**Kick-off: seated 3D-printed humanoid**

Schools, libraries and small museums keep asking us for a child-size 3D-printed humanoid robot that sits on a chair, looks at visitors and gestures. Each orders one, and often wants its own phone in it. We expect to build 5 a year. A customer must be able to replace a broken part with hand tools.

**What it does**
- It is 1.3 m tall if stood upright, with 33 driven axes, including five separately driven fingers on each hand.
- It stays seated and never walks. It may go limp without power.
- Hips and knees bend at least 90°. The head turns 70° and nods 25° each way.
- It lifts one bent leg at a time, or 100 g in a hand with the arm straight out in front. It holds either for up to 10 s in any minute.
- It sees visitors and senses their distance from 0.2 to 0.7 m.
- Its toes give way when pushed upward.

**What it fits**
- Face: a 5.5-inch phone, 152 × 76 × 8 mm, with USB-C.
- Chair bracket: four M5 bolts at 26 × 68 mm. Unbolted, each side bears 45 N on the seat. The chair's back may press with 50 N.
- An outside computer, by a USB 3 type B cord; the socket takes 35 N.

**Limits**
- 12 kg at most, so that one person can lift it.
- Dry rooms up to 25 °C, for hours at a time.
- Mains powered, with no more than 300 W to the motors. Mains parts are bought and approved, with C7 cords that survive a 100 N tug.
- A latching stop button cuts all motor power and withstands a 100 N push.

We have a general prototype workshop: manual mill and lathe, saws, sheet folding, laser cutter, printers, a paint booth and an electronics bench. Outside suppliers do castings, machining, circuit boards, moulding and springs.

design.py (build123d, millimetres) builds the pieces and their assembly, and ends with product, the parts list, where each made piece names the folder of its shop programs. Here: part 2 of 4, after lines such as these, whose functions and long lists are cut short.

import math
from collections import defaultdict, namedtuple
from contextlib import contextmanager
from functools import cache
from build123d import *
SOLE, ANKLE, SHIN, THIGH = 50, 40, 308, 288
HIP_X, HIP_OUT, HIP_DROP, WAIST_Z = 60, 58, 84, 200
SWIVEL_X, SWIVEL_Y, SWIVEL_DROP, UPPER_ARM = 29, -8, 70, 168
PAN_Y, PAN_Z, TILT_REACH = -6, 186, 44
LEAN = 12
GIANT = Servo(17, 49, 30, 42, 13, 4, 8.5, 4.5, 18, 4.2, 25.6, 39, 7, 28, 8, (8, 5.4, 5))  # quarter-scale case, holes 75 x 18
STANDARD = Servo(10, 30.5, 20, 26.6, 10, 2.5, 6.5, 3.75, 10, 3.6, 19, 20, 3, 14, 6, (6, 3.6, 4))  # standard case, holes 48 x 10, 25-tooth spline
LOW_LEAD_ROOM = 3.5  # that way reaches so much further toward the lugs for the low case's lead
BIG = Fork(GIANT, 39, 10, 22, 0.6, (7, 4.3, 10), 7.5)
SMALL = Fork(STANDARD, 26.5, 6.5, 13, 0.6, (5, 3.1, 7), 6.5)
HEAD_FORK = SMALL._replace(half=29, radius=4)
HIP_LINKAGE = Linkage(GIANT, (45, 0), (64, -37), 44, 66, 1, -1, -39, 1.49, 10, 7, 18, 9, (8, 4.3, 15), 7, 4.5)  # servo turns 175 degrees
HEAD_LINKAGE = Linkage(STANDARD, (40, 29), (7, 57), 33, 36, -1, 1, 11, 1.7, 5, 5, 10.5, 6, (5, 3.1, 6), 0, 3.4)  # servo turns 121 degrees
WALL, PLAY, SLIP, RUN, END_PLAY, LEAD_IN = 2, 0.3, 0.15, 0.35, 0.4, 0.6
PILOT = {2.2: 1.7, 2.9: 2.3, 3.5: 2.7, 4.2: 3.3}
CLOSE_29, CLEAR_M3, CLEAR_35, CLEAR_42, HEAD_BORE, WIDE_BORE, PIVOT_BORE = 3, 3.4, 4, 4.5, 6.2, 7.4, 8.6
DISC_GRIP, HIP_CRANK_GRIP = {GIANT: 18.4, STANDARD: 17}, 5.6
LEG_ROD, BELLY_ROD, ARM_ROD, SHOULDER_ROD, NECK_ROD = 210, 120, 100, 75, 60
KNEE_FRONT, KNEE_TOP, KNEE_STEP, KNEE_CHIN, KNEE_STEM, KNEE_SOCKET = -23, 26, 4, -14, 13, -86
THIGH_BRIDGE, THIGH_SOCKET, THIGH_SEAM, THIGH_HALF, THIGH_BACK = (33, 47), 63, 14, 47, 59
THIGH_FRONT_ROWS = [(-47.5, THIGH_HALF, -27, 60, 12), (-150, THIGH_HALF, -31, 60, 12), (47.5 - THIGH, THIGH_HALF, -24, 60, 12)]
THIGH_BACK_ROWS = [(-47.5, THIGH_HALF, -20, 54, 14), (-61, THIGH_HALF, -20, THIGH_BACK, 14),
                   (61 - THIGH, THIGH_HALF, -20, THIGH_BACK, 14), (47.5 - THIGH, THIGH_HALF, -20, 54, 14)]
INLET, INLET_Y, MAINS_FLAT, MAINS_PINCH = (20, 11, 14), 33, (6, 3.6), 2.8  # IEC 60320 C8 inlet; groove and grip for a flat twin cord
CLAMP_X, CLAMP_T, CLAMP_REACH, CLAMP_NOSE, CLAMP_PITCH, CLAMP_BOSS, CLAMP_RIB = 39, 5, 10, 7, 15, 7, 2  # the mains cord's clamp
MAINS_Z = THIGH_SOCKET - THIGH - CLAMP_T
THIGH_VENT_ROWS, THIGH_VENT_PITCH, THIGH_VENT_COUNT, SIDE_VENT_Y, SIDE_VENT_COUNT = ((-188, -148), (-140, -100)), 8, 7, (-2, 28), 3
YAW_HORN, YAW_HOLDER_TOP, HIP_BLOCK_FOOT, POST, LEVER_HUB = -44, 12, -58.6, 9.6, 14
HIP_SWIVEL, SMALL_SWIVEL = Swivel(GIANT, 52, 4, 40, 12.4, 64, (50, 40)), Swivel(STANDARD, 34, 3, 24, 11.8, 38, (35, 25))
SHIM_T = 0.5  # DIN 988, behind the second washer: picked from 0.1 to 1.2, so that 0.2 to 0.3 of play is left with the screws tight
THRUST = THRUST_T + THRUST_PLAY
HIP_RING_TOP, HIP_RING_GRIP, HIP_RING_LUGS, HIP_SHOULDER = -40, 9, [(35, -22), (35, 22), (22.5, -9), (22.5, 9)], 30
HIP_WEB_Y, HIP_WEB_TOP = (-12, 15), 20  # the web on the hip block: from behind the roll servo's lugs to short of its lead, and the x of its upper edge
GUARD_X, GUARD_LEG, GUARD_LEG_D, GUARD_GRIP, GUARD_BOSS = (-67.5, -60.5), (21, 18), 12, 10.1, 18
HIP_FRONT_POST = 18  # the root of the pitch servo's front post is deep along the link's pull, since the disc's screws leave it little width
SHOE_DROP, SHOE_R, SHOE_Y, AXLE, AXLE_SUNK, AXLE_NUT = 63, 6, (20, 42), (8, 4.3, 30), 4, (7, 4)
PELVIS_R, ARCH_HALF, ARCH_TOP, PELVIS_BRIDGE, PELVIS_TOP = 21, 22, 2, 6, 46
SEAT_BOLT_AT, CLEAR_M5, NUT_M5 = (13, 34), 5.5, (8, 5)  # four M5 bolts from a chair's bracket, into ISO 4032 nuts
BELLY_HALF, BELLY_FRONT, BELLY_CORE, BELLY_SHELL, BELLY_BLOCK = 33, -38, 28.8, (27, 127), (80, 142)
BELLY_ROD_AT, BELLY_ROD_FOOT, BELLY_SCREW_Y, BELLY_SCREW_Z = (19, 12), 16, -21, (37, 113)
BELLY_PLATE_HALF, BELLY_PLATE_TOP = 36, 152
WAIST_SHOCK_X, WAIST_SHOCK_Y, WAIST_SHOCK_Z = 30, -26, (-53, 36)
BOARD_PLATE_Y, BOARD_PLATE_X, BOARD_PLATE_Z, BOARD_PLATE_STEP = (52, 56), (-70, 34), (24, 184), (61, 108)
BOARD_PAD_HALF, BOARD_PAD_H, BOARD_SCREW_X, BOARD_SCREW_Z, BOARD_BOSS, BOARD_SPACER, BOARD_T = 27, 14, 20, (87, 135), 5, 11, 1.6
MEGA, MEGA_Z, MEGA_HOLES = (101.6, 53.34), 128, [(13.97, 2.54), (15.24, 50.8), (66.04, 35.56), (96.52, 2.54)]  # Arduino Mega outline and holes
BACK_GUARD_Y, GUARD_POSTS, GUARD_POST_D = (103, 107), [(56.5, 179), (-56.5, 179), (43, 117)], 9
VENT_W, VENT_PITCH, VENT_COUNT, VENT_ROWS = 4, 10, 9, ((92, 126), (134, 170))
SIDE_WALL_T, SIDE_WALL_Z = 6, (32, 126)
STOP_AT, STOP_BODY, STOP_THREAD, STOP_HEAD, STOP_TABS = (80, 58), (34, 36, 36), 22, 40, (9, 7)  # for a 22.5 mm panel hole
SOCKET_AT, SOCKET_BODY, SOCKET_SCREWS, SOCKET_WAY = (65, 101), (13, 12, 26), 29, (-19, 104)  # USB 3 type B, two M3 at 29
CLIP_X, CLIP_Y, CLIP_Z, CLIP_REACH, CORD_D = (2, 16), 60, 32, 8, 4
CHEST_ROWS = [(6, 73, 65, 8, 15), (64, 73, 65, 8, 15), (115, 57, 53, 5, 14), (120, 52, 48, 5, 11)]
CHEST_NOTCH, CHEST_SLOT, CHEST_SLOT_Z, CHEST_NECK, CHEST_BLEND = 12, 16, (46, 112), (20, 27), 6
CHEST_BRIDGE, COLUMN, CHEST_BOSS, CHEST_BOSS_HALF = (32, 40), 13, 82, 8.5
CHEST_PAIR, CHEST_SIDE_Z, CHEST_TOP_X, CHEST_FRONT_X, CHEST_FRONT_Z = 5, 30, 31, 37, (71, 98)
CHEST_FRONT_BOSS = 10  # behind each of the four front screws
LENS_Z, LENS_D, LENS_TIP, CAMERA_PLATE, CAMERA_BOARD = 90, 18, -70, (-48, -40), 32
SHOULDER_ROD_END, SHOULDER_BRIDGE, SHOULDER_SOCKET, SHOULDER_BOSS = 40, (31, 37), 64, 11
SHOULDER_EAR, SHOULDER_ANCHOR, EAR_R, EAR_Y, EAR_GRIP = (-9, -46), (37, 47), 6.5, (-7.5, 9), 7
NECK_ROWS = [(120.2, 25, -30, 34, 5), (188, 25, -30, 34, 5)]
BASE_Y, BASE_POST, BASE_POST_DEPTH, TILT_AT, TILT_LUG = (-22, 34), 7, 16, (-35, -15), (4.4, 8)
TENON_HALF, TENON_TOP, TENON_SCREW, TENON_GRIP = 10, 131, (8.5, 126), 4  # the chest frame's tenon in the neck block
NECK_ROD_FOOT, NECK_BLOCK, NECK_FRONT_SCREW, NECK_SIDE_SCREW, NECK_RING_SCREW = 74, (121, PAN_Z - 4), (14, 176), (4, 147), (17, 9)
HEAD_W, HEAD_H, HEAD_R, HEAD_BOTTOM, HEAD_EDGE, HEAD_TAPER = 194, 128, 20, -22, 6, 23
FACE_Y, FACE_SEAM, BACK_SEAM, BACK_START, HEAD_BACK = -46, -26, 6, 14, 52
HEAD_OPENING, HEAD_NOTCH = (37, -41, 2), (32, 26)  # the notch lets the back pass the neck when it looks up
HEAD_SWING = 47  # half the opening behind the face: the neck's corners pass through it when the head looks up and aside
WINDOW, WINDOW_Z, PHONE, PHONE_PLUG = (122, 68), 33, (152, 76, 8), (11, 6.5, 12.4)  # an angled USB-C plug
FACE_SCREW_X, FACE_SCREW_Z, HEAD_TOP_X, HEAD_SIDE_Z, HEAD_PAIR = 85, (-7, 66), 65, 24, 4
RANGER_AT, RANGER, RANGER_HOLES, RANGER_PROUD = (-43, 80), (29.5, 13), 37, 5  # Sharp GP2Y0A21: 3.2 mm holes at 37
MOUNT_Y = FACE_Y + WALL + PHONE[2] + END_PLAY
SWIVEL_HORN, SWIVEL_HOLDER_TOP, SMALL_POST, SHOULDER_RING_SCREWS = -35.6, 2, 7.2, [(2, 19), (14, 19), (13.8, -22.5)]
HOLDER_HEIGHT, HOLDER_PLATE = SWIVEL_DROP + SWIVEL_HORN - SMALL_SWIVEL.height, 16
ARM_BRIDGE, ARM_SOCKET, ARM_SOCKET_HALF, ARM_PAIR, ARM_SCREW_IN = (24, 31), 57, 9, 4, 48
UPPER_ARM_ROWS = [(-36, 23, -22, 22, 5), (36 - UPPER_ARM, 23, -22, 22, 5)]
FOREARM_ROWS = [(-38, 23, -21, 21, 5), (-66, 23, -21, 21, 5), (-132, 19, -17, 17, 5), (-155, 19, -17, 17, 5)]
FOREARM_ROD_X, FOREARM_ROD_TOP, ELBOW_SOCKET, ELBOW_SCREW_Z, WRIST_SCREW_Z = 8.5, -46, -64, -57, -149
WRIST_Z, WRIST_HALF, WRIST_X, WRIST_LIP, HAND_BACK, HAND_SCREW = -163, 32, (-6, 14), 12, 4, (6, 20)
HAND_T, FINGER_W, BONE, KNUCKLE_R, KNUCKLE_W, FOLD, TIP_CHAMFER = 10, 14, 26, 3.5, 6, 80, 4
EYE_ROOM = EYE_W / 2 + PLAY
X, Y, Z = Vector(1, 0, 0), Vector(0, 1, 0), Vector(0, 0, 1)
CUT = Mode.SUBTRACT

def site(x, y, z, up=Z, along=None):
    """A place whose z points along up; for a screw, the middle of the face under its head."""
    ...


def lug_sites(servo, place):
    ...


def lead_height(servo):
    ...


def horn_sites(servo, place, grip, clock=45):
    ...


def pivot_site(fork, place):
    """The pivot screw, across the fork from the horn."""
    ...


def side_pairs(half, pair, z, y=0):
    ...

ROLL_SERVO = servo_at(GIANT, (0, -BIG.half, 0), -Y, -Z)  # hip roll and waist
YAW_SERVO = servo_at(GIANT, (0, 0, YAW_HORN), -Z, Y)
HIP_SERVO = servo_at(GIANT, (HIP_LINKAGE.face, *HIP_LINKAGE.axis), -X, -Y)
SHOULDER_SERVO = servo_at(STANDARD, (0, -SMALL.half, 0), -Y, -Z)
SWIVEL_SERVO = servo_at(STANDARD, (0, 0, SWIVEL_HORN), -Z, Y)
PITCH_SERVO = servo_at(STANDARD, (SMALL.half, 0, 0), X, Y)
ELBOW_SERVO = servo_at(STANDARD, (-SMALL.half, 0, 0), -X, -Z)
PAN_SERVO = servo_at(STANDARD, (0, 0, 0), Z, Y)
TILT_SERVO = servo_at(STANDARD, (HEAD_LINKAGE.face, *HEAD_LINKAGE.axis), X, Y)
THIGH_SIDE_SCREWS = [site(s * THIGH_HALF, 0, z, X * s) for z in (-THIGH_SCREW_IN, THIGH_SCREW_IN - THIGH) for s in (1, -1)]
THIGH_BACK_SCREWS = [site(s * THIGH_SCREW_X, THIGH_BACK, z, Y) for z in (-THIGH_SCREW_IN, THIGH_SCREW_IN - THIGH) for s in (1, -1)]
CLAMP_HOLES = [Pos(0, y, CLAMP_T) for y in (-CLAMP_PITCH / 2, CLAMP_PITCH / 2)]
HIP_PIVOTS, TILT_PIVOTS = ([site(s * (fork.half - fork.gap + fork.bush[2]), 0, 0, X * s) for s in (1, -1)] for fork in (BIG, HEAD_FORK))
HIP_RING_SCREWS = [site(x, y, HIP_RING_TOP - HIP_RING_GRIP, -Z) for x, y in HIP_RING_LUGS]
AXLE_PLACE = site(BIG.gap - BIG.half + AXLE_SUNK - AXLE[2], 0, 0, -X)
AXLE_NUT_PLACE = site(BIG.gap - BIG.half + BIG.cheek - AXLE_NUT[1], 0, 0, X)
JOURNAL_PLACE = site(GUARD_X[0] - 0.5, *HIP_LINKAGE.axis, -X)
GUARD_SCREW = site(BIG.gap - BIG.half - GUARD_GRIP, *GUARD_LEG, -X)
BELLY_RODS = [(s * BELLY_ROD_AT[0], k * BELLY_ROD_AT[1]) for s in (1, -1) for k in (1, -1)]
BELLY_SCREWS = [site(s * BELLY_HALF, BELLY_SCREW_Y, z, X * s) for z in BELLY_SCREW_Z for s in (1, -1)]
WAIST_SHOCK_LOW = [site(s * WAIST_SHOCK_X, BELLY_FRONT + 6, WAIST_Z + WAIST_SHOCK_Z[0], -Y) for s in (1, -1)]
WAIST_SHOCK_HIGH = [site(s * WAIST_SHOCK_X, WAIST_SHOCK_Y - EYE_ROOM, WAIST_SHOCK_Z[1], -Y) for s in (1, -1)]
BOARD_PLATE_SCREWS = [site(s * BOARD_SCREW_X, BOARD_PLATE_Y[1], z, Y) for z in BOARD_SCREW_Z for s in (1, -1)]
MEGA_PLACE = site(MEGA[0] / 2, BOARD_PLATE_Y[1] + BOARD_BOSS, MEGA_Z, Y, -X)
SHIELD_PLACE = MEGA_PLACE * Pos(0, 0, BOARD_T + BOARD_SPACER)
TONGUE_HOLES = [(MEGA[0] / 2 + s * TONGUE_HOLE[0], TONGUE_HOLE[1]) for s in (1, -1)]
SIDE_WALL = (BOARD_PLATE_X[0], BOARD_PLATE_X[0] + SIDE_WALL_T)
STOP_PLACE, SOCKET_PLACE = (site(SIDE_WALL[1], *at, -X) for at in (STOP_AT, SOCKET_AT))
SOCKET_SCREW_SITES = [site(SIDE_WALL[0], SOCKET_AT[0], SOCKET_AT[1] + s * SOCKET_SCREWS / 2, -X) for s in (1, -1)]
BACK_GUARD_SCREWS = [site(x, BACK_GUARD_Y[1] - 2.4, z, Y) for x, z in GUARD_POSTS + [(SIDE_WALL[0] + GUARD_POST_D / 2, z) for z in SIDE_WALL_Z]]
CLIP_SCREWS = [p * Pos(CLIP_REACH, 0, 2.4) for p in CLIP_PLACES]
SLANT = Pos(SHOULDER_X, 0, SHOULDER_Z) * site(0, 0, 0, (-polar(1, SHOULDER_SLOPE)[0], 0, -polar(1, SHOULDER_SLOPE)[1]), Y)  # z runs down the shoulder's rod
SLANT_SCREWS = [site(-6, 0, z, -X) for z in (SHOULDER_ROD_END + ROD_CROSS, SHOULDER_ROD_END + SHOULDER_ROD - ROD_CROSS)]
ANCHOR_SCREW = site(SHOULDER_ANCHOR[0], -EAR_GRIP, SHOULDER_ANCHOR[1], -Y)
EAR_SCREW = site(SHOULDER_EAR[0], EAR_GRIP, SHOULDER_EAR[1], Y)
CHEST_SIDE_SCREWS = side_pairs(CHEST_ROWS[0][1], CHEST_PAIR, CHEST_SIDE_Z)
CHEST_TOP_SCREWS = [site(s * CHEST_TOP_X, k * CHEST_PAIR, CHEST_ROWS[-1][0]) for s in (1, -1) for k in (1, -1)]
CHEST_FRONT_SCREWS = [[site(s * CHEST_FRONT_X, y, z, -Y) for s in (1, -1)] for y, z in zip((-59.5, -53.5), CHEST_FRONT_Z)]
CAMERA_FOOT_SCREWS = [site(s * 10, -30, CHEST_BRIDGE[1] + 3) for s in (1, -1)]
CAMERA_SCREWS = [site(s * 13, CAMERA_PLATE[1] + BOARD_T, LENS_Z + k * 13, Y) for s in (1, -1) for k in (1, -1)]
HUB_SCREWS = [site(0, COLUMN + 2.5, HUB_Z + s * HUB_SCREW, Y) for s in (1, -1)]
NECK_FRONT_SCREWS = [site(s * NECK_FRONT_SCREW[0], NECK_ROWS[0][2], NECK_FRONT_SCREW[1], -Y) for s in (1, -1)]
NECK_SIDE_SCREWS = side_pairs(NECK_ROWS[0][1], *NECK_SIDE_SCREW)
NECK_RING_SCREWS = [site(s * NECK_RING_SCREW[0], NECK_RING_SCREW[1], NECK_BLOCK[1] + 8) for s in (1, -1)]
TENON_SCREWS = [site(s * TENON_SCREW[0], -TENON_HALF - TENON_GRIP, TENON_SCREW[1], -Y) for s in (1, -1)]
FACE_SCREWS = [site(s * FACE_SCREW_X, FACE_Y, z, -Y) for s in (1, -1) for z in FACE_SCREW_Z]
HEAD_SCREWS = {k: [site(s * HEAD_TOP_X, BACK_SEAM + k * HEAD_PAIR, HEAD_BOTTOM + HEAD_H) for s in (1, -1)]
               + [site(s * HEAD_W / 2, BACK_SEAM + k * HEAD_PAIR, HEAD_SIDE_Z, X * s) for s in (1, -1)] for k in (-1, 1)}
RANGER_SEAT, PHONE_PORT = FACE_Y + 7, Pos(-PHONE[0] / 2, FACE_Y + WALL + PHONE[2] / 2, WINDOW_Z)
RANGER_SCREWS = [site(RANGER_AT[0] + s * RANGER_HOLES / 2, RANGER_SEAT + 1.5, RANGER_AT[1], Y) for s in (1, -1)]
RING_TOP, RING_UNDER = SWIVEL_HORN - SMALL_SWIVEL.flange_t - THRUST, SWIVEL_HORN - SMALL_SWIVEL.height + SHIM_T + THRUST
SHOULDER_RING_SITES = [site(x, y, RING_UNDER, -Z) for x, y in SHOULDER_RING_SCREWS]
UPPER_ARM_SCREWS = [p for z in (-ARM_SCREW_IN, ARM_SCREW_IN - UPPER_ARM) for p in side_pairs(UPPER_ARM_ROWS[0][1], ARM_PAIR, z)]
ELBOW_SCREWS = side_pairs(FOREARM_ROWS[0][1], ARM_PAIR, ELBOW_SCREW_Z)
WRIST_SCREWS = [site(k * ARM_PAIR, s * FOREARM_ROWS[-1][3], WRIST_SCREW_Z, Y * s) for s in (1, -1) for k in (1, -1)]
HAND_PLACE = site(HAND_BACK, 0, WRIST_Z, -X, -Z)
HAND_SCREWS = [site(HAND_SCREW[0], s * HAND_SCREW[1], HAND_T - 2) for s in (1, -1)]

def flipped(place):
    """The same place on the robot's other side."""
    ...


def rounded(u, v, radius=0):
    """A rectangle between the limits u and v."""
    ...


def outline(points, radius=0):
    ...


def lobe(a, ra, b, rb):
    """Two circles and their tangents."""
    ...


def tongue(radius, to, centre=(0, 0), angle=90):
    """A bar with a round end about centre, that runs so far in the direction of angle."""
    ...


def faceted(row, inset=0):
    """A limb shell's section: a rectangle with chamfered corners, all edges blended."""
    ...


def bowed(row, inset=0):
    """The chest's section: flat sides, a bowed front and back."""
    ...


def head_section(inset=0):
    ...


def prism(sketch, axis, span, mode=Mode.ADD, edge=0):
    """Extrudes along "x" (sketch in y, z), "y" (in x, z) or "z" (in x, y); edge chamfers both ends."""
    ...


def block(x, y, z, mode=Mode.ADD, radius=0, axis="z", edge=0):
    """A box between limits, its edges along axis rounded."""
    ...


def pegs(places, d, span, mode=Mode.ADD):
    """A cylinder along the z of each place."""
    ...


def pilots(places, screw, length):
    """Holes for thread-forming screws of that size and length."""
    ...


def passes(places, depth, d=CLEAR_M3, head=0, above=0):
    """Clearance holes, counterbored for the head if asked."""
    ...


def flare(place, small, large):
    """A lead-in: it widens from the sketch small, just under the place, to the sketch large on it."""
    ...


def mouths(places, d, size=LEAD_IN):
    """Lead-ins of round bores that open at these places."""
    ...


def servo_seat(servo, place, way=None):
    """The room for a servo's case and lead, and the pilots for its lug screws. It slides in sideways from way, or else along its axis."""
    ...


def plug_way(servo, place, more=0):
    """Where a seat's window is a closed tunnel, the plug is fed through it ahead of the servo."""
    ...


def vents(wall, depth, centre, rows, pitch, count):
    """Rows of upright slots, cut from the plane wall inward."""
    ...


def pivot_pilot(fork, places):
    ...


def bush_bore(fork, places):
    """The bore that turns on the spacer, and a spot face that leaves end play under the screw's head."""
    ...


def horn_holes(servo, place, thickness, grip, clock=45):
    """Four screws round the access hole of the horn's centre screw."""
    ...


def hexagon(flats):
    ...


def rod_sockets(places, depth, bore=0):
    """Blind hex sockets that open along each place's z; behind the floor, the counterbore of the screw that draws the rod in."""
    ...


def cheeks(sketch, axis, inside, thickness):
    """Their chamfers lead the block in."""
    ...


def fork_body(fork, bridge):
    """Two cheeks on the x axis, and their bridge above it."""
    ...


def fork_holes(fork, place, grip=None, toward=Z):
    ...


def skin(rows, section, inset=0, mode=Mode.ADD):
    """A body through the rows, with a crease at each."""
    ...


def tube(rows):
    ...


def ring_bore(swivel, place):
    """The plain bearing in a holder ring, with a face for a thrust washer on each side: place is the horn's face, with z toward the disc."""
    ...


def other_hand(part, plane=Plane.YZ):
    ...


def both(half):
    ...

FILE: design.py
def make_cord_clamp():
    """One of two like halves, which two screws draw shut on the mains cord. Origin in the cord."""
    (width, height), lug = MAINS_FLAT, CLAMP_T - 1
    with BuildPart() as clamp:
        block((-CLAMP_REACH, lug), both(CLAMP_PITCH / 2 + lug), (0, CLAMP_T), radius=lug)
        block((0, CLAMP_REACH), both(CLAMP_NOSE), (0, CLAMP_T), radius=2)
        block(both(CLAMP_REACH), both(width / 2), (0, MAINS_PINCH / 2), CUT)
        for s in (1, -1):  # between these two stays the rib that grips the sheath
            block((s * CLAMP_RIB / 2, s * CLAMP_REACH), both(width / 2), (0, height / 2), CUT)
        flare(site(CLAMP_REACH, 0, 0, X), rounded(both(width / 2), both(height / 2)), rounded(both(width / 2 + LEAD_IN), both(height / 2 + LEAD_IN)))
        passes(CLAMP_HOLES, CLAMP_T + 1)
    return clamp.part


def side_vents(y):
    """Air that has passed the adapter leaves here.."""
    vents(Plane.YZ.offset(-THIGH_HALF), WALL + 1, y, THIGH_VENT_ROWS, THIGH_VENT_PITCH, SIDE_VENT_COUNT)


def make_thigh_front_shell():
    with BuildPart() as shell:
        tube(THIGH_FRONT_ROWS)
        split(bisect_by=Plane.XZ.offset(-THIGH_SEAM), keep=Keep.TOP)
        passes(THIGH_SIDE_SCREWS, WALL + 1)
        side_vents(SIDE_VENT_Y[0])
    return shell.part


def make_thigh_back_shell():
    with BuildPart() as shell:
        tube(THIGH_BACK_ROWS)
        split(bisect_by=Plane.XZ.offset(-THIGH_SEAM - PLAY), keep=Keep.BOTTOM)
        passes(THIGH_BACK_SCREWS, WALL + 1, CLOSE_29)  # they carry the shell's share of the bending
        vents(Plane.XZ.offset(-THIGH_BACK), WALL + 1, 0, THIGH_VENT_ROWS, THIGH_VENT_PITCH, THIGH_VENT_COUNT)  # air comes in under the adapter
        side_vents(SIDE_VENT_Y[1])
        block((-THIGH_HALF - 1, -CLAMP_X), (0, INLET_Y + CLAMP_NOSE + 1), (-THIGH, MAINS_Z + CLAMP_T + 1), CUT, 1, "x")  # it stays clear of the cord's clamp
    return shell.part


# ======== Hip

def link_pin(linkage, place, thickness):
    """The bolt's hole through a crank or lever, and the seat of its spacer; place is on the link's side."""
    passes([place], thickness + 1, linkage.bolt_hole)
    if linkage.sunk:
        spacer_seat(linkage.bush[0], place, linkage.sunk)


def spacer_seat(d, place, depth):
    """A sunk spacer takes the side load, which its screw then does not feel."""
    pegs([place], d + SLIP, (0, -depth), CUT)
    mouths([place], d + SLIP)


def crank_arm(linkage):
    """Origin on the horn's face; the arm runs along x."""
    prism(lobe((0, 0), linkage.hub, (linkage.crank, 0), linkage.tip), "z", (0, linkage.crank_t), edge=LEAD_IN)
    link_pin(linkage, Pos(linkage.crank, 0, linkage.crank_t), linkage.crank_t)


def link_bar(linkage):
    """Each end turns on a spacer, which a bolt clamps to the crank or the lever; the bolt's washer keeps it on."""
    with BuildPart() as link:
        prism(lobe((0, 0), linkage.tip, (linkage.link, 0), linkage.tip), "z", (0, linkage.link_t), edge=0.6)
        ends = [Pos(x, 0, linkage.link_t) for x in (0, linkage.link)]
        passes(ends, linkage.link_t, linkage.bush[0] + PLAY)
        mouths(ends, linkage.bush[0] + PLAY)
    return link.part


def make_hip_crank():
    """Its journal runs in the hip guard, so that the link's pull lies between two bearings.."""
    top, end = HIP_LINKAGE.face - GUARD_X[1] - 0.5, HIP_LINKAGE.face - JOURNAL_PLACE.position.X
    with BuildPart() as crank:
        crank_arm(HIP_LINKAGE)
        pegs([Pos()], GUARD_BOSS, (0, top))
        spacer_seat(HIP_LINKAGE.bush[0], Pos(0, 0, top), top - end + HIP_LINKAGE.bush[2])
        pilots([Pos(0, 0, end)], 4.2, 25)
        passes(horn_sites(GIANT, Pos(0, 0, -GIANT.horn_top), HIP_CRANK_GRIP, 0), HIP_CRANK_GRIP + 0.5, head=HEAD_BORE, above=HIP_LINKAGE.crank_t)
    return crank.part


def make_hip_link():
    return link_bar(HIP_LINKAGE)


@cache
def make_left_hip_bracket():
    """Origin on the hip's pitch axis: a plate under the yaw disc, two posts for the pitch servo, and two fork arms.."""
    side, arm, axis = GIANT.width / 2, BIG.half - BIG.gap, HIP_LINKAGE.axis[0]
    under, top = side + PLAY, HIP_DROP + YAW_HORN - HIP_SWIVEL.height
    lugs, front, rear = HIP_SERVO.position.X, axis - GIANT.far, axis + GIANT.near + POST
    with BuildPart() as bracket:
        prism(tongue(side, top), "x", both(arm), edge=0.8)
        block(both(arm - BIG.cheek), both(20), (-20, under), CUT)
        pegs([Pos()], HIP_SWIVEL.flange_d, (under + 3, top))  # with the disc's flange, it holds the ring from both sides
        block((lugs, 12), (0, rear), (under, top - 2), radius=2)
        block((lugs, 12), (rear - POST - 1, rear), (-side, top - 2), radius=2)
        prism(outline([(0, -side), (12, -side), (12, under)]), "y", (rear - POST - 1, rear), CUT)  # both posts taper from their roots
        post = [(front, -side), (front - POST, -side), (front - HIP_FRONT_POST, under), (front - HIP_FRONT_POST, top), (front, top)]
        prism(outline(post), "x", (lugs, lugs + 10))
        prism(lobe(GUARD_LEG, GUARD_LEG_D / 2, (8, GUARD_LEG[1]), GUARD_LEG_D / 2), "x", (-arm, lugs))
        servo_seat(GIANT, HIP_SERVO, -Z)
        pegs(lug_sites(GIANT, HIP_SERVO)[2:], 8.2, (0, 22), CUT)  # for the driver
        horn_holes(GIANT, Pos(0, 0, HIP_DROP) * YAW_SERVO, HIP_DROP + YAW_HORN - under, DISC_GRIP[GIANT], 0)
        pivot_pilot(BIG, HIP_PIVOTS[:1])
        spacer_seat(AXLE[0], site(-arm, 0, 0, -X), AXLE_SUNK)
        passes([site(-arm, 0, 0, -X)], BIG.cheek, CLEAR_42)
        extrude(Plane(AXLE_NUT_PLACE) * hexagon(AXLE_NUT[0] + PLAY), amount=AXLE_NUT[1], dir=X, mode=CUT)
        pilots([GUARD_SCREW], 4.2, 25)
    return bracket.part


def make_right_hip_bracket():
    return other_hand(make_left_hip_bracket())

@cache
def make_left_hip_guard():
    """Holds the outer ends of the hip's axle and of the crank's journal. Its lower edge lies level when the robot sits, and keeps the linkage off the seat.."""
    level, cheek, axis = Rot(0, 0, LEAN), -BIG.half - BIG.cheek - BIG.gap, HIP_LINKAGE.axis
    front, rear = (tuple((level * Pos(y, SHOE_R - SHOE_DROP)).position)[:2] for y in SHOE_Y)
    with BuildPart() as guard:
        with BuildSketch(mode=Mode.PRIVATE) as plate:
            for a, ra, b, rb in (((0, 0), 11, axis, 12), ((0, 0), 11, GUARD_LEG, 6.5), (axis, 12, GUARD_LEG, 6.5), ((0, 0), 10, front, SHOE_R), (axis, 10, rear, SHOE_R), (front, SHOE_R, rear, SHOE_R)):
                add(lobe(a, ra, b, rb))
        prism(plate.sketch, "x", GUARD_X)
        pegs([site(0, 0, 0, X)], GUARD_BOSS, (GUARD_X[1], cheek))
        pegs([site(0, *GUARD_LEG, X)], GUARD_LEG_D, (GUARD_X[1], BIG.gap - BIG.half))
        spacer_seat(AXLE[0], site(cheek, 0, 0, X), cheek - AXLE_PLACE.position.X)
        passes([site(GUARD_X[0], 0, 0, -X)], 5, CLEAR_42)
        passes([GUARD_SCREW], GUARD_GRIP, CLEAR_42, PIVOT_BORE, 20)
        pegs([site(0, *axis, X)], HIP_LINKAGE.bush[0] + PLAY, GUARD_X, CUT)
        mouths([site(GUARD_X[0], *axis, -X)], HIP_LINKAGE.bush[0] + PLAY)
    return guard.part


def make_right_hip_guard():
    return other_hand(make_left_hip_guard())


def swivel_disc(swivel):
    """Origin on the horn's face. The hub turns in the holder ring, and the flange rests on its thrust washer.
    The horn has no centre screw here: it floats on its spline, so that the servo gives only the torque."""
    hub = (swivel.hub_d - PLAY) / 2
    with BuildPart() as disc:
        with BuildSketch(Plane.XZ):
            add(outline([(0, 0), (swivel.flange_d / 2, 0), (swivel.flange_d / 2, swivel.flange_t), (hub, swivel.flange_t),
                         (hub, swivel.height - LEAD_IN), (hub - LEAD_IN, swivel.height), (0, swivel.height)]))
        revolve(axis=Axis.Z)
        horn_holes(swivel.servo, Pos(0, 0, -swivel.servo.horn_top), swivel.height, swivel.height)
    return disc.part


def make_hip_disc():
    return swivel_disc(HIP_SWIVEL)


def make_hip_ring():
    """In the hip block's frame: a cup round the disc's flange. It takes the leg's weight and tilting moment through two thrust washers.."""
    span = (YAW_HORN - HIP_SWIVEL.height + SHIM_T + THRUST, HIP_RING_TOP)
    with BuildPart() as ring:
        pegs([Pos(HIP_OUT, 0)], HIP_SWIVEL.ring_d, span)
        for lug in HIP_RING_LUGS:
            prism(lobe((HIP_OUT, 0), 22, lug, 6.5), "z", span)
        ring_bore(HIP_SWIVEL, site(HIP_OUT, 0, YAW_HORN, -Z))
        passes(HIP_RING_SCREWS, HIP_RING_GRIP + 1, CLEAR_42, PIVOT_BORE, 8)
    return ring.part


@cache
def make_left_hip_block():
    lugs, side, back = GIANT.horn_top - BIG.half, GIANT.width / 2, BIG.half - BIG.gap
    yaw_lugs, front, rear = YAW_HORN + GIANT.horn_top, -GIANT.near - POST, GIANT.far + POST
    with BuildPart() as hip:
        block(both(side), (lugs, back), (HIP_BLOCK_FOOT, KNEE_TOP), radius=2, axis="y")
        prism(outline([(side + PLAY, front), (HIP_OUT + side, front), (HIP_OUT + side, rear), (HIP_SHOULDER, rear), (HIP_SHOULDER, back),
                       (side - 4, back), (side - 4, lugs), (side + PLAY, lugs)], 1.5), "z", (yaw_lugs, YAW_HOLDER_TOP), edge=0.8)
        block((side + PLAY, HIP_OUT - side - PLAY), (front, -front + 2), (HIP_RING_TOP, yaw_lugs + 2), radius=2)  # seat of the ring
        web = [(side - 4, 0), (HIP_SHOULDER, 0), (HIP_SHOULDER, YAW_HOLDER_TOP), (HIP_WEB_TOP, KNEE_TOP), (side - 4, KNEE_TOP)]
        prism(outline(web), "y", HIP_WEB_Y)  # it ties the yaw servo's holder to the roll servo's upper post, so that the leg hangs on a closed frame
        pegs([Pos(HIP_OUT, 0)], GIANT.horn_d + 3, (HIP_RING_TOP, yaw_lugs - GIANT.top), CUT)
        servo_seat(GIANT, ROLL_SERVO)
        plug_way(GIANT, ROLL_SERVO, LOW_LEAD_ROOM)
        servo_seat(GIANT, Pos(HIP_OUT, 0) * YAW_SERVO, X)
        pivot_pilot(BIG, [pivot_site(BIG, ROLL_SERVO)])
        pilots(HIP_RING_SCREWS, 4.2, 25)
    return hip.part


def make_right_hip_block():
    return other_hand(make_left_hip_block())


# ======== Pelvis and belly

def make_pelvis():
    """The flat underside of its bridge is the face by which the robot is bolted to a chair's bracket."""
    core = BELLY_HALF - WALL - SLIP
    nuts = [Pos(s * SEAT_BOLT_AT[0], k * SEAT_BOLT_AT[1], PELVIS_R) for s in (1, -1) for k in (1, -1)]
    with BuildPart() as pelvis:
        with BuildSketch(mode=Mode.PRIVATE) as bone:
            SlotCenterToCenter(2 * HIP_X, 2 * PELVIS_R)
            with Locations((0, ARCH_TOP - 30)):
                RectangleRounded(2 * ARCH_HALF, 60, 10, mode=CUT)
        cheeks(bone.sketch, "y", both(BIG.half), BIG.cheek)
        block(both(core), both(BIG.half + 1), (PELVIS_BRIDGE, PELVIS_R))
        block(both(core), both(BELLY_CORE), (PELVIS_R, PELVIS_TOP), radius=4)
        for s in (1, -1):
            fork_holes(BIG, Pos(s * HIP_X, 0) * ROLL_SERVO, BIG.cheek, -X * s)
        rod_sockets([site(x, y, BELLY_ROD_FOOT) for x, y in BELLY_RODS], PELVIS_TOP - BELLY_ROD_FOOT, 20)
        pilots(BELLY_SCREWS[:2], 2.9, 9.5)
        passes(nuts, PELVIS_R - PELVIS_BRIDGE, CLEAR_M5)
        for nut in nuts:
            extrude(Plane(nut * Rot(0, 0, 30)) * hexagon(NUT_M5[0] + PLAY), amount=NUT_M5[1], dir=-Z, mode=CUT)
    return pelvis.part


def make_belly_block():
    lugs, side, back, core = GIANT.horn_top - BIG.half, GIANT.width / 2, BIG.half - BIG.gap, BELLY_HALF - WALL - SLIP
    servo, eye = Pos(0, 0, WAIST_Z) * ROLL_SERVO, WAIST_Z + WAIST_SHOCK_Z[0]
    with BuildPart() as belly:
        block(both(core), both(BELLY_CORE), BELLY_BLOCK, radius=4)
        for z in BOARD_SCREW_Z:  # pads for the board plate
            block(both(BOARD_PAD_HALF), (0, BOARD_PLATE_Y[0]), (z - BOARD_PAD_H / 2, z + BOARD_PAD_H / 2))
        block(both(side), (lugs, back), (BELLY_BLOCK[1] - 3, WAIST_Z + KNEE_TOP), radius=2, axis="y")
        for s in (1, -1):
            prism(lobe((s * WAIST_SHOCK_X, eye), 5.5, (s * (core - 6), eye - 11), 5.5), "y", (WAIST_SHOCK_Y + EYE_ROOM, lugs - 2))
        servo_seat(GIANT, servo)
        plug_way(GIANT, servo)
        pivot_pilot(BIG, [pivot_site(BIG, servo)])
        rod_top = BELLY_ROD_FOOT + BELLY_ROD
        rod_sockets([site(x, y, rod_top, -Z) for x, y in BELLY_RODS], rod_top - BELLY_BLOCK[0], 15)
        pilots(BELLY_SCREWS[2:], 2.9, 9.5)
        pilots(WAIST_SHOCK_LOW + BOARD_PLATE_SCREWS, 2.9, 16)
    return belly.part


def make_belly_plate():
    wide, narrow, waist = BELLY_PLATE_HALF, BELLY_HALF - 3, BELLY_SHELL[1] + 8
    with BuildPart() as plate:
        prism(outline([(narrow, BELLY_SHELL[1] + PLAY), (narrow, waist), (wide, waist), (wide, BELLY_PLATE_TOP), (-wide, BELLY_PLATE_TOP), (-wide, waist),
                       (-narrow, waist), (-narrow, BELLY_SHELL[1] + PLAY)], 2.5), "y", (BELLY_FRONT, -BELLY_CORE), edge=0.8)
        passes(WAIST_SHOCK_LOW, 4, head=HEAD_BORE, above=7)
    return plate.part


def make_belly_shell():
    with BuildPart() as shell:
        tube([(z, BELLY_HALF, BELLY_FRONT, 40, 10) for z in BELLY_SHELL])
        split(bisect_by=Plane.XZ, keep=Keep.TOP)
        passes(BELLY_SCREWS, WALL + 1)
    return shell.part


def back_outline():
    (right, left), (low, high), (wide, step) = BOARD_PLATE_X, BOARD_PLATE_Z, BOARD_PLATE_STEP
    return outline([(right, low), (left, low), (left, step - 26), (wide, step + 24), (wide, high), (-wide, high), (-wide, SIDE_WALL_Z[1] + 18), (right, SIDE_WALL_Z[1] + 8)], 4)


def make_board_plate():
    """Carries the boards and the supply cords' clips. Its wall on the robot's right holds the stop switch and the USB socket, clear of a chair's back.."""
    back = BOARD_PLATE_Y[1]
    bosses, posts = [MEGA_PLACE * Pos(x, y) for x, y in MEGA_HOLES], [SHIELD_PLACE * Pos(x, y) for x, y in TONGUE_HOLES]
    with BuildPart() as plate:
        prism(back_outline(), "y", BOARD_PLATE_Y)
        block((CLIP_X[0] - CLIP_REACH - 5, CLIP_X[1] + CLIP_REACH + 5), (back, CLIP_Y), (CLIP_Z - 5, CLIP_Z + 5), radius=2, axis="y")
        block(SIDE_WALL, (back, BACK_GUARD_Y[0]), SIDE_WALL_Z)
        pegs(BACK_GUARD_SCREWS, GUARD_POST_D, (BACK_GUARD_Y[0] - BACK_GUARD_SCREWS[0].position.Y, BOARD_PLATE_Y[0] - BACK_GUARD_SCREWS[0].position.Y))
        pegs(bosses, 7, (0, -BOARD_BOSS))
        pegs(posts, 7, (0, back - SHIELD_PLACE.position.Y))
        pilots(bosses + posts, 2.9, 9)
        pilots(CLIP_SCREWS + BACK_GUARD_SCREWS, 2.9, 10)
        passes(BOARD_PLATE_SCREWS, 5)
        pegs([STOP_PLACE], STOP_THREAD + 0.5, (0, SIDE_WALL_T), CUT)
        extrude(Plane(SOCKET_PLACE) * rounded(both(SOCKET_BODY[0] / 2 + PLAY), both(SOCKET_BODY[1] / 2 + PLAY)), amount=SIDE_WALL_T, dir=-X, mode=CUT)
        passes(SOCKET_SCREW_SITES, SIDE_WALL_T)
        block((SOCKET_WAY[0] - 9, SOCKET_WAY[0] + 9), BOARD_PLATE_Y, (SOCKET_WAY[1] - 6, SOCKET_WAY[1] + 6), CUT, 3, "y")  # passes the socket's lead and plug
    return plate.part


def make_back_guard():
    """What a chair's back leans on, over the plugs.."""
    with BuildPart() as guard:
        prism(back_outline(), "y", BACK_GUARD_Y, edge=0.8)
        vents(Plane.XZ.offset(-BACK_GUARD_Y[1]), BACK_GUARD_Y[1] - BACK_GUARD_Y[0], -VENT_PITCH / 2, VENT_ROWS, VENT_PITCH, VENT_COUNT)
        passes(BACK_GUARD_SCREWS, 2, head=HEAD_BORE, above=3)
    return guard.part


# ======== Chest

def make_chest_frame():
    side, top = CHEST_ROWS[0][1] - WALL - SLIP, CHEST_ROWS[-1][0] - WALL - SLIP
    rod_end = SHOULDER_ROD_END + SHOULDER_ROD
    with BuildPart() as frame:
        cheeks(tongue(PELVIS_R - 1, CHEST_BRIDGE[1]), "y", both(BIG.half), BIG.cheek)
        block(both(PELVIS_R - 1), both(BIG.half + 1), CHEST_BRIDGE)
        block(both(COLUMN), both(COLUMN), (CHEST_BRIDGE[0], top), radius=2)
        block(both(COLUMN), both(TENON_HALF), (top - 1, TENON_TOP), radius=2, edge=LEAD_IN)  # it clocks the neck
        block(both(side), both(EAR_Y[1]), CHEST_BRIDGE)
        block(both(CHEST_TOP_X + 5), both(EAR_Y[1]), (top - 9, top))
        block(both(WAIST_SHOCK_X + 5), (WAIST_SHOCK_Y + EYE_ROOM, -COLUMN), CHEST_BRIDGE, radius=3, axis="y")
        for s, turn in ((1, lambda p: p), (-1, flipped)):
            block((s * side, s * (side - 9)), both(EAR_Y[1]), (CHEST_SIDE_Z - 5, CHEST_BRIDGE[1]))
            anchor = (s * SHOULDER_ANCHOR[0], SHOULDER_ANCHOR[1])
            for y in ((-EAR_Y[1], -EYE_ROOM), (EYE_ROOM, EAR_Y[1])):
                prism(tongue(5, SHOULDER_ANCHOR[1] - CHEST_BRIDGE[1] + 1, anchor, -90), "y", y)
            with Locations(turn(SLANT) * Pos(0, 0, CHEST_BOSS)):
                Box(2 * EAR_Y[1], 2 * CHEST_BOSS_HALF, 66, align=(Align.CENTER, Align.CENTER, Align.MIN))
            rod_sockets([turn(SLANT) * site(0, 0, rod_end, -Z)], rod_end - CHEST_BOSS)
            passes([turn(SLANT * SLANT_SCREWS[1])], 12, head=HEAD_BORE, above=4)
            passes([turn(ANCHOR_SCREW)], EAR_GRIP, head=HEAD_BORE, above=3)
            pilots([turn(ANCHOR_SCREW)], 2.9, 16)
        fork_holes(BIG, ROLL_SERVO, BIG.cheek)
        rod_sockets([site(0, 0, NECK_ROD_FOOT)], TENON_TOP - NECK_ROD_FOOT, 50)
        pilots(TENON_SCREWS, 2.9, 16)
        pilots(CHEST_SIDE_SCREWS + CHEST_TOP_SCREWS + HUB_SCREWS, 2.9, 8.8)
        pilots(WAIST_SHOCK_HIGH + CAMERA_FOOT_SCREWS, 2.9, 13)
    return frame.part


def make_camera_mount():
    front, back = CAMERA_PLATE
    wide, low, high = CHEST_FRONT_X + 5, CHEST_FRONT_Z[0] - 5, CHEST_FRONT_Z[1] + 8
    with BuildPart() as mount:
        prism(outline([(16, CHEST_BRIDGE[1]), (16, low - 12), (wide, low), (wide, high - 3), (wide - 16, high), (16 - wide, high), (-wide, high - 3), (-wide, low),
                       (-16, low - 12), (-16, CHEST_BRIDGE[1])], 2), "y", CAMERA_PLATE)
        block(both(16), (front, -25), (CHEST_BRIDGE[1], CHEST_BRIDGE[1] + 6))
        pegs([site(0, back, LENS_Z, Y)], LENS_D + 0.6, (1, -8), CUT)
        passes(CAMERA_FOOT_SCREWS, 4, head=HEAD_BORE, above=4)
        pilots([p for row in CHEST_FRONT_SCREWS for p in row], 2.9, 22)
        pilots(CAMERA_SCREWS, 2.2, 7.5)
    return mount.part


def chest_half(s):
    """The front (-1) or back (1) of the chest, with half of each shoulder's slot and of the neck's opening."""
    roof = CHEST_ROWS[-1][0] - WALL
    with BuildPart(mode=Mode.PRIVATE) as body:
        skin(CHEST_ROWS, bowed)
        fillet([edge for edge in body.edges() if edge.center().Z > CHEST_ROWS[-2][0] - 1 and edge.bounding_box().size.Z < 0.1], CHEST_BLEND)
    add(body.part)
    skin(CHEST_ROWS[:-1], bowed, WALL, CUT)
    skin([CHEST_ROWS[-2], (roof, *CHEST_ROWS[-1][1:])], bowed, WALL, CUT)
    block(both(80), (s * SLIP, s * 80), (0, 130), Mode.INTERSECT)
    for k in (1, -1):
        block((k * 45, k * 80), both(CHEST_SLOT), CHEST_SLOT_Z, CUT, 4, "x")
    block(both(CHEST_NECK[0]), both(CHEST_NECK[1]), (roof - 1, 130), CUT, 4)
    passes([p for p in CHEST_SIDE_SCREWS + CHEST_TOP_SCREWS if p.position.Y * s > 0], WALL + 1)


def make_chest_front_shell():
    with BuildPart() as bosses:  # each stands on the camera mount, and runs into the sloping wall all round its screw's seat
        for row in CHEST_FRONT_SCREWS:
            pegs(row, CHEST_FRONT_BOSS, (CHEST_FRONT_BOSS / 2, row[0].position.Y - CAMERA_PLATE[0]))
        skin(CHEST_ROWS[1:3], bowed, WALL / 2, Mode.INTERSECT)
    with BuildPart() as shell:
        chest_half(-1)
        add(bosses.part)
        for row in CHEST_FRONT_SCREWS:
            passes(row, 12, head=HEAD_BORE, above=4)
        pegs([site(0, -40, CHEST_ROWS[0][0] - 1, -Y)], 2 * CHEST_NOTCH, (0, 30), CUT)
        pegs([site(0, -40, LENS_Z, -Y)], LENS_D + 0.6, (0, 30), CUT)
    return shell.part


def make_chest_back_shell():
    with BuildPart() as shell:
        chest_half(1)
    return shell.part


# ======== Neck and head

def make_neck_block():
    servo, rod_top = Pos(0, PAN_Y, PAN_Z) * PAN_SERVO, NECK_ROD_FOOT + NECK_ROD
    with BuildPart() as neck:
        prism(faceted(NECK_ROWS[0], WALL + SLIP), "z", NECK_BLOCK)
        block(both(STANDARD.width / 2 + PLAY), both(40), (PAN_Z - STANDARD.horn_top, PAN_Z), CUT)
        for s in (1, -1):
            block((s * STANDARD.width / 2, s * 30), (13, 40), (0, PAN_Z), CUT)  # ways for the leads
        servo_seat(STANDARD, servo)
        plug_way(STANDARD, servo)
        block(both(3), (NECK_ROWS[0][2], NECK_ROWS[0][2] + 7), (0, servo.position.Z + lead_height(STANDARD)), CUT)  # groove for the pan servo's lead
        block(both(COLUMN + SLIP), both(TENON_HALF + SLIP), (0, TENON_TOP + PLAY), CUT, 2)
        passes(TENON_SCREWS, TENON_GRIP, head=HEAD_BORE, above=20)
        rod_sockets([site(0, 0, rod_top, -Z)], rod_top - TENON_TOP - PLAY, 5)
        pilots(NECK_FRONT_SCREWS + NECK_SIDE_SCREWS, 2.9, 9.5)
        pilots(NECK_RING_SCREWS, 2.9, 16)
    return neck.part


def make_neck_shell():
    with BuildPart() as shell:
        tube(NECK_ROWS)
        passes(NECK_FRONT_SCREWS + NECK_SIDE_SCREWS, WALL + 1)
    return shell.part


def make_swivel_disc():
    return swivel_disc(SMALL_SWIVEL)


def make_neck_ring():
    under, top = PAN_Z + SMALL_SWIVEL.flange_t + THRUST, PAN_Z + SMALL_SWIVEL.height - SHIM_T - THRUST
    x, y = NECK_RING_SCREW
    with BuildPart() as ring:
        pegs([Pos(0, PAN_Y)], SMALL_SWIVEL.ring_d, (under, top))
        block(both(x + 5), (PAN_Y + 4, y + 5.5), (NECK_BLOCK[1], top), radius=4)
        block(both(x - 5), both(40), (0, under), CUT)
        block(both(40), (-40, y - 6), (0, under), CUT)
        ring_bore(SMALL_SWIVEL, Pos(0, PAN_Y, PAN_Z))
        passes(NECK_RING_SCREWS, 9, head=HEAD_BORE, above=7)
    return ring.part


def head_skin(stations, mode=Mode.ADD):
    """A body through (y, inset) stations."""
    loft([Plane.XZ.offset(-y) * head_section(inset) for y, inset in stations], ruled=True, mode=mode)


def head_opening():
    _, front, top = HEAD_OPENING
    block(both(HEAD_SWING), (front, 60), (-40, top), CUT, 3, "y")


def phone_cord_way():
    """Room for the plug in the middle of the phone's short edge.."""
    block((-PHONE[0] / 2 + 1, -PHONE[0] / 2 - PHONE_PLUG[0] - 2), (FACE_Y + WALL + 0.5, FACE_SEAM), (WINDOW_Z - PHONE_PLUG[2] / 2 - 1, WINDOW_Z + PHONE_PLUG[2] / 2 + 1), CUT)

def make_face_shell():
    inside, (w, h, t) = FACE_Y + WALL, PHONE
    x, z = RANGER_AT
    with BuildPart() as face:
        prism(head_section(), "y", (FACE_Y, FACE_SEAM))
        chamfer(face.faces().sort_by(Axis.Y)[0].edges(), HEAD_EDGE)
        fillet([e for e in face.edges() if abs(e.center().Y - FACE_Y - HEAD_EDGE) < 0.01], HEAD_EDGE)
        head_skin([(inside, HEAD_EDGE + 1), (FACE_Y + HEAD_EDGE + 1.5, WALL), (FACE_SEAM, WALL)], CUT)
        block(both(w / 2 + 2.3), (inside, MOUNT_Y - 2), (WINDOW_Z - h / 2 - 2.3, WINDOW_Z + h / 2 + 1.9), radius=9, axis="y")  # rim round the phone
        pegs(FACE_SCREWS, 8, (-1, FACE_Y - MOUNT_Y))
        pegs(RANGER_SCREWS, 6, (-1.5, FACE_Y + 1 - RANGER_SEAT - 1.5))
        block(both(w / 2 + PLAY), (inside, MOUNT_Y), (WINDOW_Z - h / 2 - PLAY, WINDOW_Z + h / 2 + PLAY), CUT, 7, "y")
        block(both(WINDOW[0] / 2), (FACE_Y - 1, inside), (WINDOW_Z - WINDOW[1] / 2, WINDOW_Z + WINDOW[1] / 2), CUT, 2, "y")
        block((x - RANGER[0] / 2 - PLAY, x + RANGER[0] / 2 + PLAY), (FACE_Y - 1, MOUNT_Y), (z - RANGER[1] / 2 - PLAY, z + RANGER[1] / 2 + PLAY), CUT, 3, "y")
        block(both(HEAD_OPENING[0]), (HEAD_OPENING[1], 0), (-40, HEAD_BOTTOM + 9), CUT)
        phone_cord_way()
        passes(FACE_SCREWS, 12)
        pegs(RANGER_SCREWS, PILOT[2.2], (0, -7.2), CUT)
    return face.part


def make_head_ring_shell():
    with BuildPart() as ring:
        prism(head_section(), "y", (FACE_SEAM + SLIP, BACK_SEAM - SLIP))
        prism(head_section(WALL), "y", (FACE_SEAM, BACK_SEAM), CUT)
        head_opening()
        passes(HEAD_SCREWS[-1], WALL + 1)
    return ring.part


def make_head_back_shell():
    with BuildPart() as back:
        head_skin([(BACK_SEAM, 0), (BACK_START, 0), (HEAD_BACK, HEAD_TAPER)])
        head_skin([(BACK_SEAM, WALL), (BACK_START - 0.5, WALL), (HEAD_BACK - WALL, HEAD_TAPER + 1.4)], CUT)
        head_opening()
        block(both(HEAD_NOTCH[0]), (BACK_START, HEAD_BACK + 1), (-10, HEAD_NOTCH[1]), CUT, 6, "y")
        passes(HEAD_SCREWS[1], WALL + 1)
    return back.part


def make_head_base():
    """A plate on the pan disc, with two arms to the tilt axis and two posts for the tilt servo."""
    radius, half = HEAD_FORK.radius, HEAD_FORK.half + HEAD_FORK.cheek
    servo, (front, rear) = Pos(0, -TILT_REACH) * TILT_SERVO, BASE_Y
    lugs, axis, height = servo.position
    with BuildPart() as base:
        prism(lobe((-TILT_REACH, 0), radius, (rear - radius, 0), radius), "x", both(half), edge=0.4)
        block(both(HEAD_FORK.half), (-TILT_REACH - 10, front + radius), both(10), CUT)
        pegs([site(0, front + radius, 0, X)], 2 * radius, both(HEAD_FORK.half))
        for y in (axis - STANDARD.near - PLAY - BASE_POST, axis + STANDARD.far + PLAY):
            block((lugs - BASE_POST_DEPTH, lugs), (y, y + BASE_POST), (0, height + STANDARD.width / 2), radius=1.5, axis="x")
        servo_seat(STANDARD, servo, Z)
        horn_holes(STANDARD, Pos(0, 0, -radius - SMALL_SWIVEL.height) * PAN_SERVO, SMALL_SWIVEL.height + 2 * radius, DISC_GRIP[STANDARD])
        bush_bore(HEAD_FORK, [Pos(0, -TILT_REACH) * p for p in TILT_PIVOTS])
    return base.part


def make_head_crank():
    with BuildPart() as crank:
        crank_arm(HEAD_LINKAGE)
        horn_holes(STANDARD, Pos(0, 0, -STANDARD.horn_top), HEAD_LINKAGE.crank_t, HEAD_LINKAGE.crank_t, 0)
    return crank.part


def make_head_link():
    return link_bar(HEAD_LINKAGE)


def make_screen_mount():
    """Shuts the phone into the face, carries the three shells, and hinges between the base's arms.."""
    back, top, side, lug = MOUNT_Y + 4, HEAD_BOTTOM + HEAD_H - WALL - SLIP, HEAD_W / 2 - WALL - SLIP, BACK_SEAM + HEAD_PAIR + 3.4
    low, high, sill = FACE_SCREW_Z[0] - 4.5, FACE_SCREW_Z[1] + 5, TILT_AT[1] + 10
    inside, (radius, width) = HEAD_FORK.half - HEAD_FORK.gap, TILT_LUG
    pin = (TILT_AT[0] + HEAD_LINKAGE.pin[0], TILT_AT[1] + HEAD_LINKAGE.pin[1])
    lever = (HEAD_LINKAGE.face, HEAD_LINKAGE.face + HEAD_LINKAGE.crank_t)
    with BuildPart() as mount:
        block(both(FACE_SCREW_X + 5), (MOUNT_Y, back), (low, high), radius=4, axis="y")
        block(both(HEAD_OPENING[0]), (MOUNT_Y, back), (low - 1, sill), CUT)
        for x in ((-54, 3), (lever[1], 54)):
            block(x, (MOUNT_Y, back), (12, high - 13), CUT, 4, "y")
        pegs(FACE_SCREWS, 8, (FACE_Y - MOUNT_Y, FACE_Y - MOUNT_Y - 10))
        prism(tongue(5, pin[0] - MOUNT_Y, pin, 180), "x", lever)  # the lever that the link works
        for s in (1, -1):
            span = (s * (inside - width), s * inside)
            pegs([site(0, *TILT_AT, X)], 2 * radius, span)
            prism(outline([(MOUNT_Y, TILT_AT[1]), (TILT_AT[0] + radius - 0.5, TILT_AT[1]), (TILT_AT[0] + radius + 2, sill), (back, sill + 12), (MOUNT_Y, sill + 12)]), "x", span)
            prism(outline([(MOUNT_Y, high - 22), (MOUNT_Y, high), (back, high), (-3, top), (lug, top), (lug, top - 12), (back, high - 22)]), "x", (s * (HEAD_TOP_X - 4), s * (HEAD_TOP_X + 4)))
            prism(outline([(s * (side - 18), MOUNT_Y), (s * (side - 5), MOUNT_Y), (s * side, MOUNT_Y + 8), (s * side, lug), (s * (side - 10), lug)]), "z", (HEAD_SIDE_Z - 4, HEAD_SIDE_Z + 4))
        phone_cord_way()
        link_pin(HEAD_LINKAGE, site(lever[1], *pin, X), HEAD_LINKAGE.crank_t)
        pivot_pilot(HEAD_FORK, [Pos(0, *TILT_AT) * p for p in TILT_PIVOTS])
        pilots(FACE_SCREWS, 2.9, 22)
        pilots(HEAD_SCREWS[-1] + HEAD_SCREWS[1], 2.9, 9.5)
    return mount.part


# ======== Arm

def make_shoulder_fork():
    with BuildPart() as fork:
        fork_body(SMALL, SHOULDER_BRIDGE)
        block(both(SHOULDER_BOSS), both(SHOULDER_BOSS), (SHOULDER_BRIDGE[1] - 1, SHOULDER_SOCKET), radius=2, edge=1)
        fork_holes(SMALL, ELBOW_SERVO)
        rod_sockets([Pos(0, 0, SHOULDER_ROD_END)], SHOULDER_SOCKET - SHOULDER_ROD_END)
        passes(SLANT_SCREWS[:1], 12, head=HEAD_BORE, above=6)
    return fork.part


@cache
def make_left_shoulder_block():
    lugs, side, back = STANDARD.horn_top - SMALL.half, STANDARD.width / 2, SMALL.half - SMALL.gap
    swivel_lugs, foot = SWIVEL_HORN + STANDARD.horn_top, RING_TOP
    front, rear = SWIVEL_Y - STANDARD.near - SMALL_POST, SWIVEL_Y + STANDARD.far + SMALL_POST
    with BuildPart() as shoulder:
        block(both(side), (lugs, back), (foot, STANDARD.near + SMALL_POST), radius=1.5, axis="y")
        prism(outline([(side + 1, front), (SWIVEL_X + side, front), (SWIVEL_X + side, rear), (side + 5, rear), (side + 5, back), (side - 4, back), (side - 4, lugs), (side + 1, lugs)], 1.2),
              "z", (swivel_lugs, SWIVEL_HOLDER_TOP), edge=0.6)
        block((side - 4, SWIVEL_X - side - PLAY), (12, back), (foot, swivel_lugs + 1))
        block((side + PLAY, SWIVEL_X - side - PLAY), (front - 1, front + 8), (foot, SWIVEL_HOLDER_TOP - 1), radius=1.2)  # post for the ring's third screw
        pegs([Pos(SWIVEL_X, SWIVEL_Y)], SMALL_SWIVEL.flange_d + 1.4, (foot, SWIVEL_HORN + 1), CUT)
        for y in ((EAR_Y[0], -EYE_ROOM), (EYE_ROOM, EAR_Y[1])):
            prism(lobe(SHOULDER_EAR, EAR_R, (-3, foot + 1), EAR_R), "y", y)
        pegs([site(SHOULDER_EAR[0], 0, SHOULDER_EAR[1], Y)], 8, (-EAR_Y[1], EAR_Y[0]))  # thread for the whole of the screw
        servo_seat(STANDARD, SHOULDER_SERVO)
        plug_way(STANDARD, SHOULDER_SERVO)
        servo_seat(STANDARD, Pos(SWIVEL_X, SWIVEL_Y) * SWIVEL_SERVO, X)
        pivot_pilot(SMALL, [pivot_site(SMALL, SHOULDER_SERVO)])
        passes([EAR_SCREW], EAR_GRIP, head=HEAD_BORE, above=3)
        pilots([EAR_SCREW], 2.9, 16)
        pilots(SHOULDER_RING_SITES[:1], 2.9, 13)
        pilots(SHOULDER_RING_SITES[1:], 2.9, 16)
    return shoulder.part


def make_right_shoulder_block():
    return other_hand(make_left_shoulder_block())


@cache
def make_left_shoulder_ring():
    """Screwed on before and behind the swivel, it takes the arm's weight and tilting moment through two thrust washers."""
    span = (RING_UNDER, RING_TOP)
    inner, outer, front = SHOULDER_RING_SCREWS
    with BuildPart() as ring:
        pegs([Pos(SWIVEL_X, SWIVEL_Y)], SMALL_SWIVEL.ring_d, span)
        prism(lobe((SWIVEL_X - 3, SWIVEL_Y + 3), 13, outer, 6), "z", span)
        prism(lobe(inner, 5, outer, 5), "z", span)
        prism(lobe((SWIVEL_X, SWIVEL_Y), 14, front, 4.5), "z", span)
        ring_bore(SMALL_SWIVEL, site(SWIVEL_X, SWIVEL_Y, SWIVEL_HORN, -Z))
        passes(SHOULDER_RING_SITES, 7)
    return ring.part


def make_right_shoulder_ring():
    return other_hand(make_left_shoulder_ring())


@cache
def make_left_swivel_holder():
    """Carries the shoulder's pitch servo under the swivel."""
    lugs, side, wall = SMALL.half - STANDARD.horn_top, STANDARD.width / 2, SMALL.gap - SMALL.half
    front, rear = -STANDARD.near - SMALL_POST, STANDARD.far + SMALL_POST
    with BuildPart() as holder:
        block((-12, lugs), (front, rear), (-side, HOLDER_PLATE), radius=1.5, axis="x")
        block((wall, 0), both(side), (-side, HOLDER_PLATE), radius=2, axis="x")
        pegs([Pos()], SMALL_SWIVEL.hub_d, (side + PLAY, HOLDER_HEIGHT))
        with Locations((0, 0, HOLDER_PLATE)):
            Cone(SMALL_SWIVEL.hub_d / 2, SMALL_SWIVEL.flange_d / 2, 5, align=(Align.CENTER, Align.CENTER, Align.MIN))
        pegs([Pos()], SMALL_SWIVEL.flange_d, (HOLDER_PLATE + 5, HOLDER_HEIGHT))
        servo_seat(STANDARD, PITCH_SERVO, -Z)
        pivot_pilot(SMALL, [pivot_site(SMALL, PITCH_SERVO)])
        horn_holes(STANDARD, Pos(0, 0, SWIVEL_DROP) * SWIVEL_SERVO, SWIVEL_DROP + SWIVEL_HORN - side, DISC_GRIP[STANDARD])
    return holder.part


def make_right_swivel_holder():
    return other_hand(make_left_swivel_holder())


ARM_ROD_END = (UPPER_ARM - ARM_ROD) / 2


def make_arm_fork():
    """Both ends of the upper arm."""
    half = UPPER_ARM_ROWS[0][1]
    with BuildPart() as fork:
        fork_body(SMALL, ARM_BRIDGE)
        block(both(half - WALL - SLIP), both(ARM_SOCKET_HALF), (ARM_BRIDGE[1], ARM_SOCKET), radius=1.5)
        fork_holes(SMALL, ELBOW_SERVO)
        rod_sockets([Pos(0, 0, ARM_ROD_END)], ARM_SOCKET - ARM_ROD_END, 8)
        pilots(side_pairs(half, ARM_PAIR, ARM_SCREW_IN), 2.9, 9.5)
    return fork.part


def make_upper_arm_shell():
    with BuildPart() as shell:
        tube(UPPER_ARM_ROWS)
        passes(UPPER_ARM_SCREWS, WALL + 1)
    return shell.part


@cache
def make_left_elbow_block():
    lugs, side, wall = STANDARD.horn_top - SMALL.half, STANDARD.width / 2, SMALL.half - SMALL.gap
    top, socket = STANDARD.near + SMALL_POST, FOREARM_ROWS[0][0] - 1
    with BuildPart() as elbow:
        block((lugs, 13), (-side, side + 4), (socket - 2, top), radius=1.5, axis="x")
        block((0, wall), (-side, side + 4), (-side, top), radius=1.5, axis="x")
        block(both(FOREARM_ROWS[0][1] - WALL - SLIP), both(ARM_SOCKET_HALF), (ELBOW_SOCKET, socket), radius=1.5)
        servo_seat(STANDARD, ELBOW_SERVO, -Y)
        pivot_pilot(SMALL, [pivot_site(SMALL, ELBOW_SERVO)])
        rod_sockets([site(FOREARM_ROD_X, 0, FOREARM_ROD_TOP, -Z)], FOREARM_ROD_TOP - ELBOW_SOCKET, 62)
        prism(tongue(STANDARD.boot[0] / 2 + PLAY, HEAD_BORE, (FOREARM_ROD_X, 0), 0), "z", (STANDARD.near, top), CUT)  # the driver's way opens into the lead's window
        pilots(ELBOW_SCREWS, 2.9, 9.5)
    return elbow.part


def make_right_elbow_block():
    return other_hand(make_left_elbow_block())


def make_forearm_shell():
    with BuildPart() as shell:
        tube(FOREARM_ROWS)
        passes(ELBOW_SCREWS + WRIST_SCREWS, WALL + 1)
    return shell.part


def make_wrist():
    end, rod_end = FOREARM_ROWS[-1][0], FOREARM_ROD_TOP - ARM_ROD
    socket = FOREARM_ROWS[-2][0] - 1
    with BuildPart() as wrist:
        block(WRIST_X, both(WRIST_HALF), (WRIST_Z - WRIST_LIP, end - RUN), radius=2, axis="x", edge=0.8)
        block((-20, HAND_BACK), both(40), (WRIST_Z - 20, WRIST_Z), CUT)
        block((-8, 13), both(FOREARM_ROWS[-1][3] - WALL - SLIP), (end - 1, WRIST_SCREW_Z + 4), radius=2)
        block((2, 13), both(7), (end - 1, socket), radius=2)
        rod_sockets([site(FOREARM_ROD_X, 0, rod_end)], socket - rod_end, 30)
        pegs(WRIST_SCREWS, PILOT[2.9], (0, -10), CUT)
        pilots([HAND_PLACE * p for p in HAND_SCREWS], 2.9, 16)
    return wrist.part


@cache
def knuckle_side(way, lean):
    """The end of a bone that runs along way from a pin at x = 0. Above the pin its face leans back, and meets its mate's when the joint is shut."""
    return [(0, 0), (0, KNUCKLE_R), (way * (HAND_T - KNUCKLE_R) * math.tan(math.radians(lean)), HAND_T)]
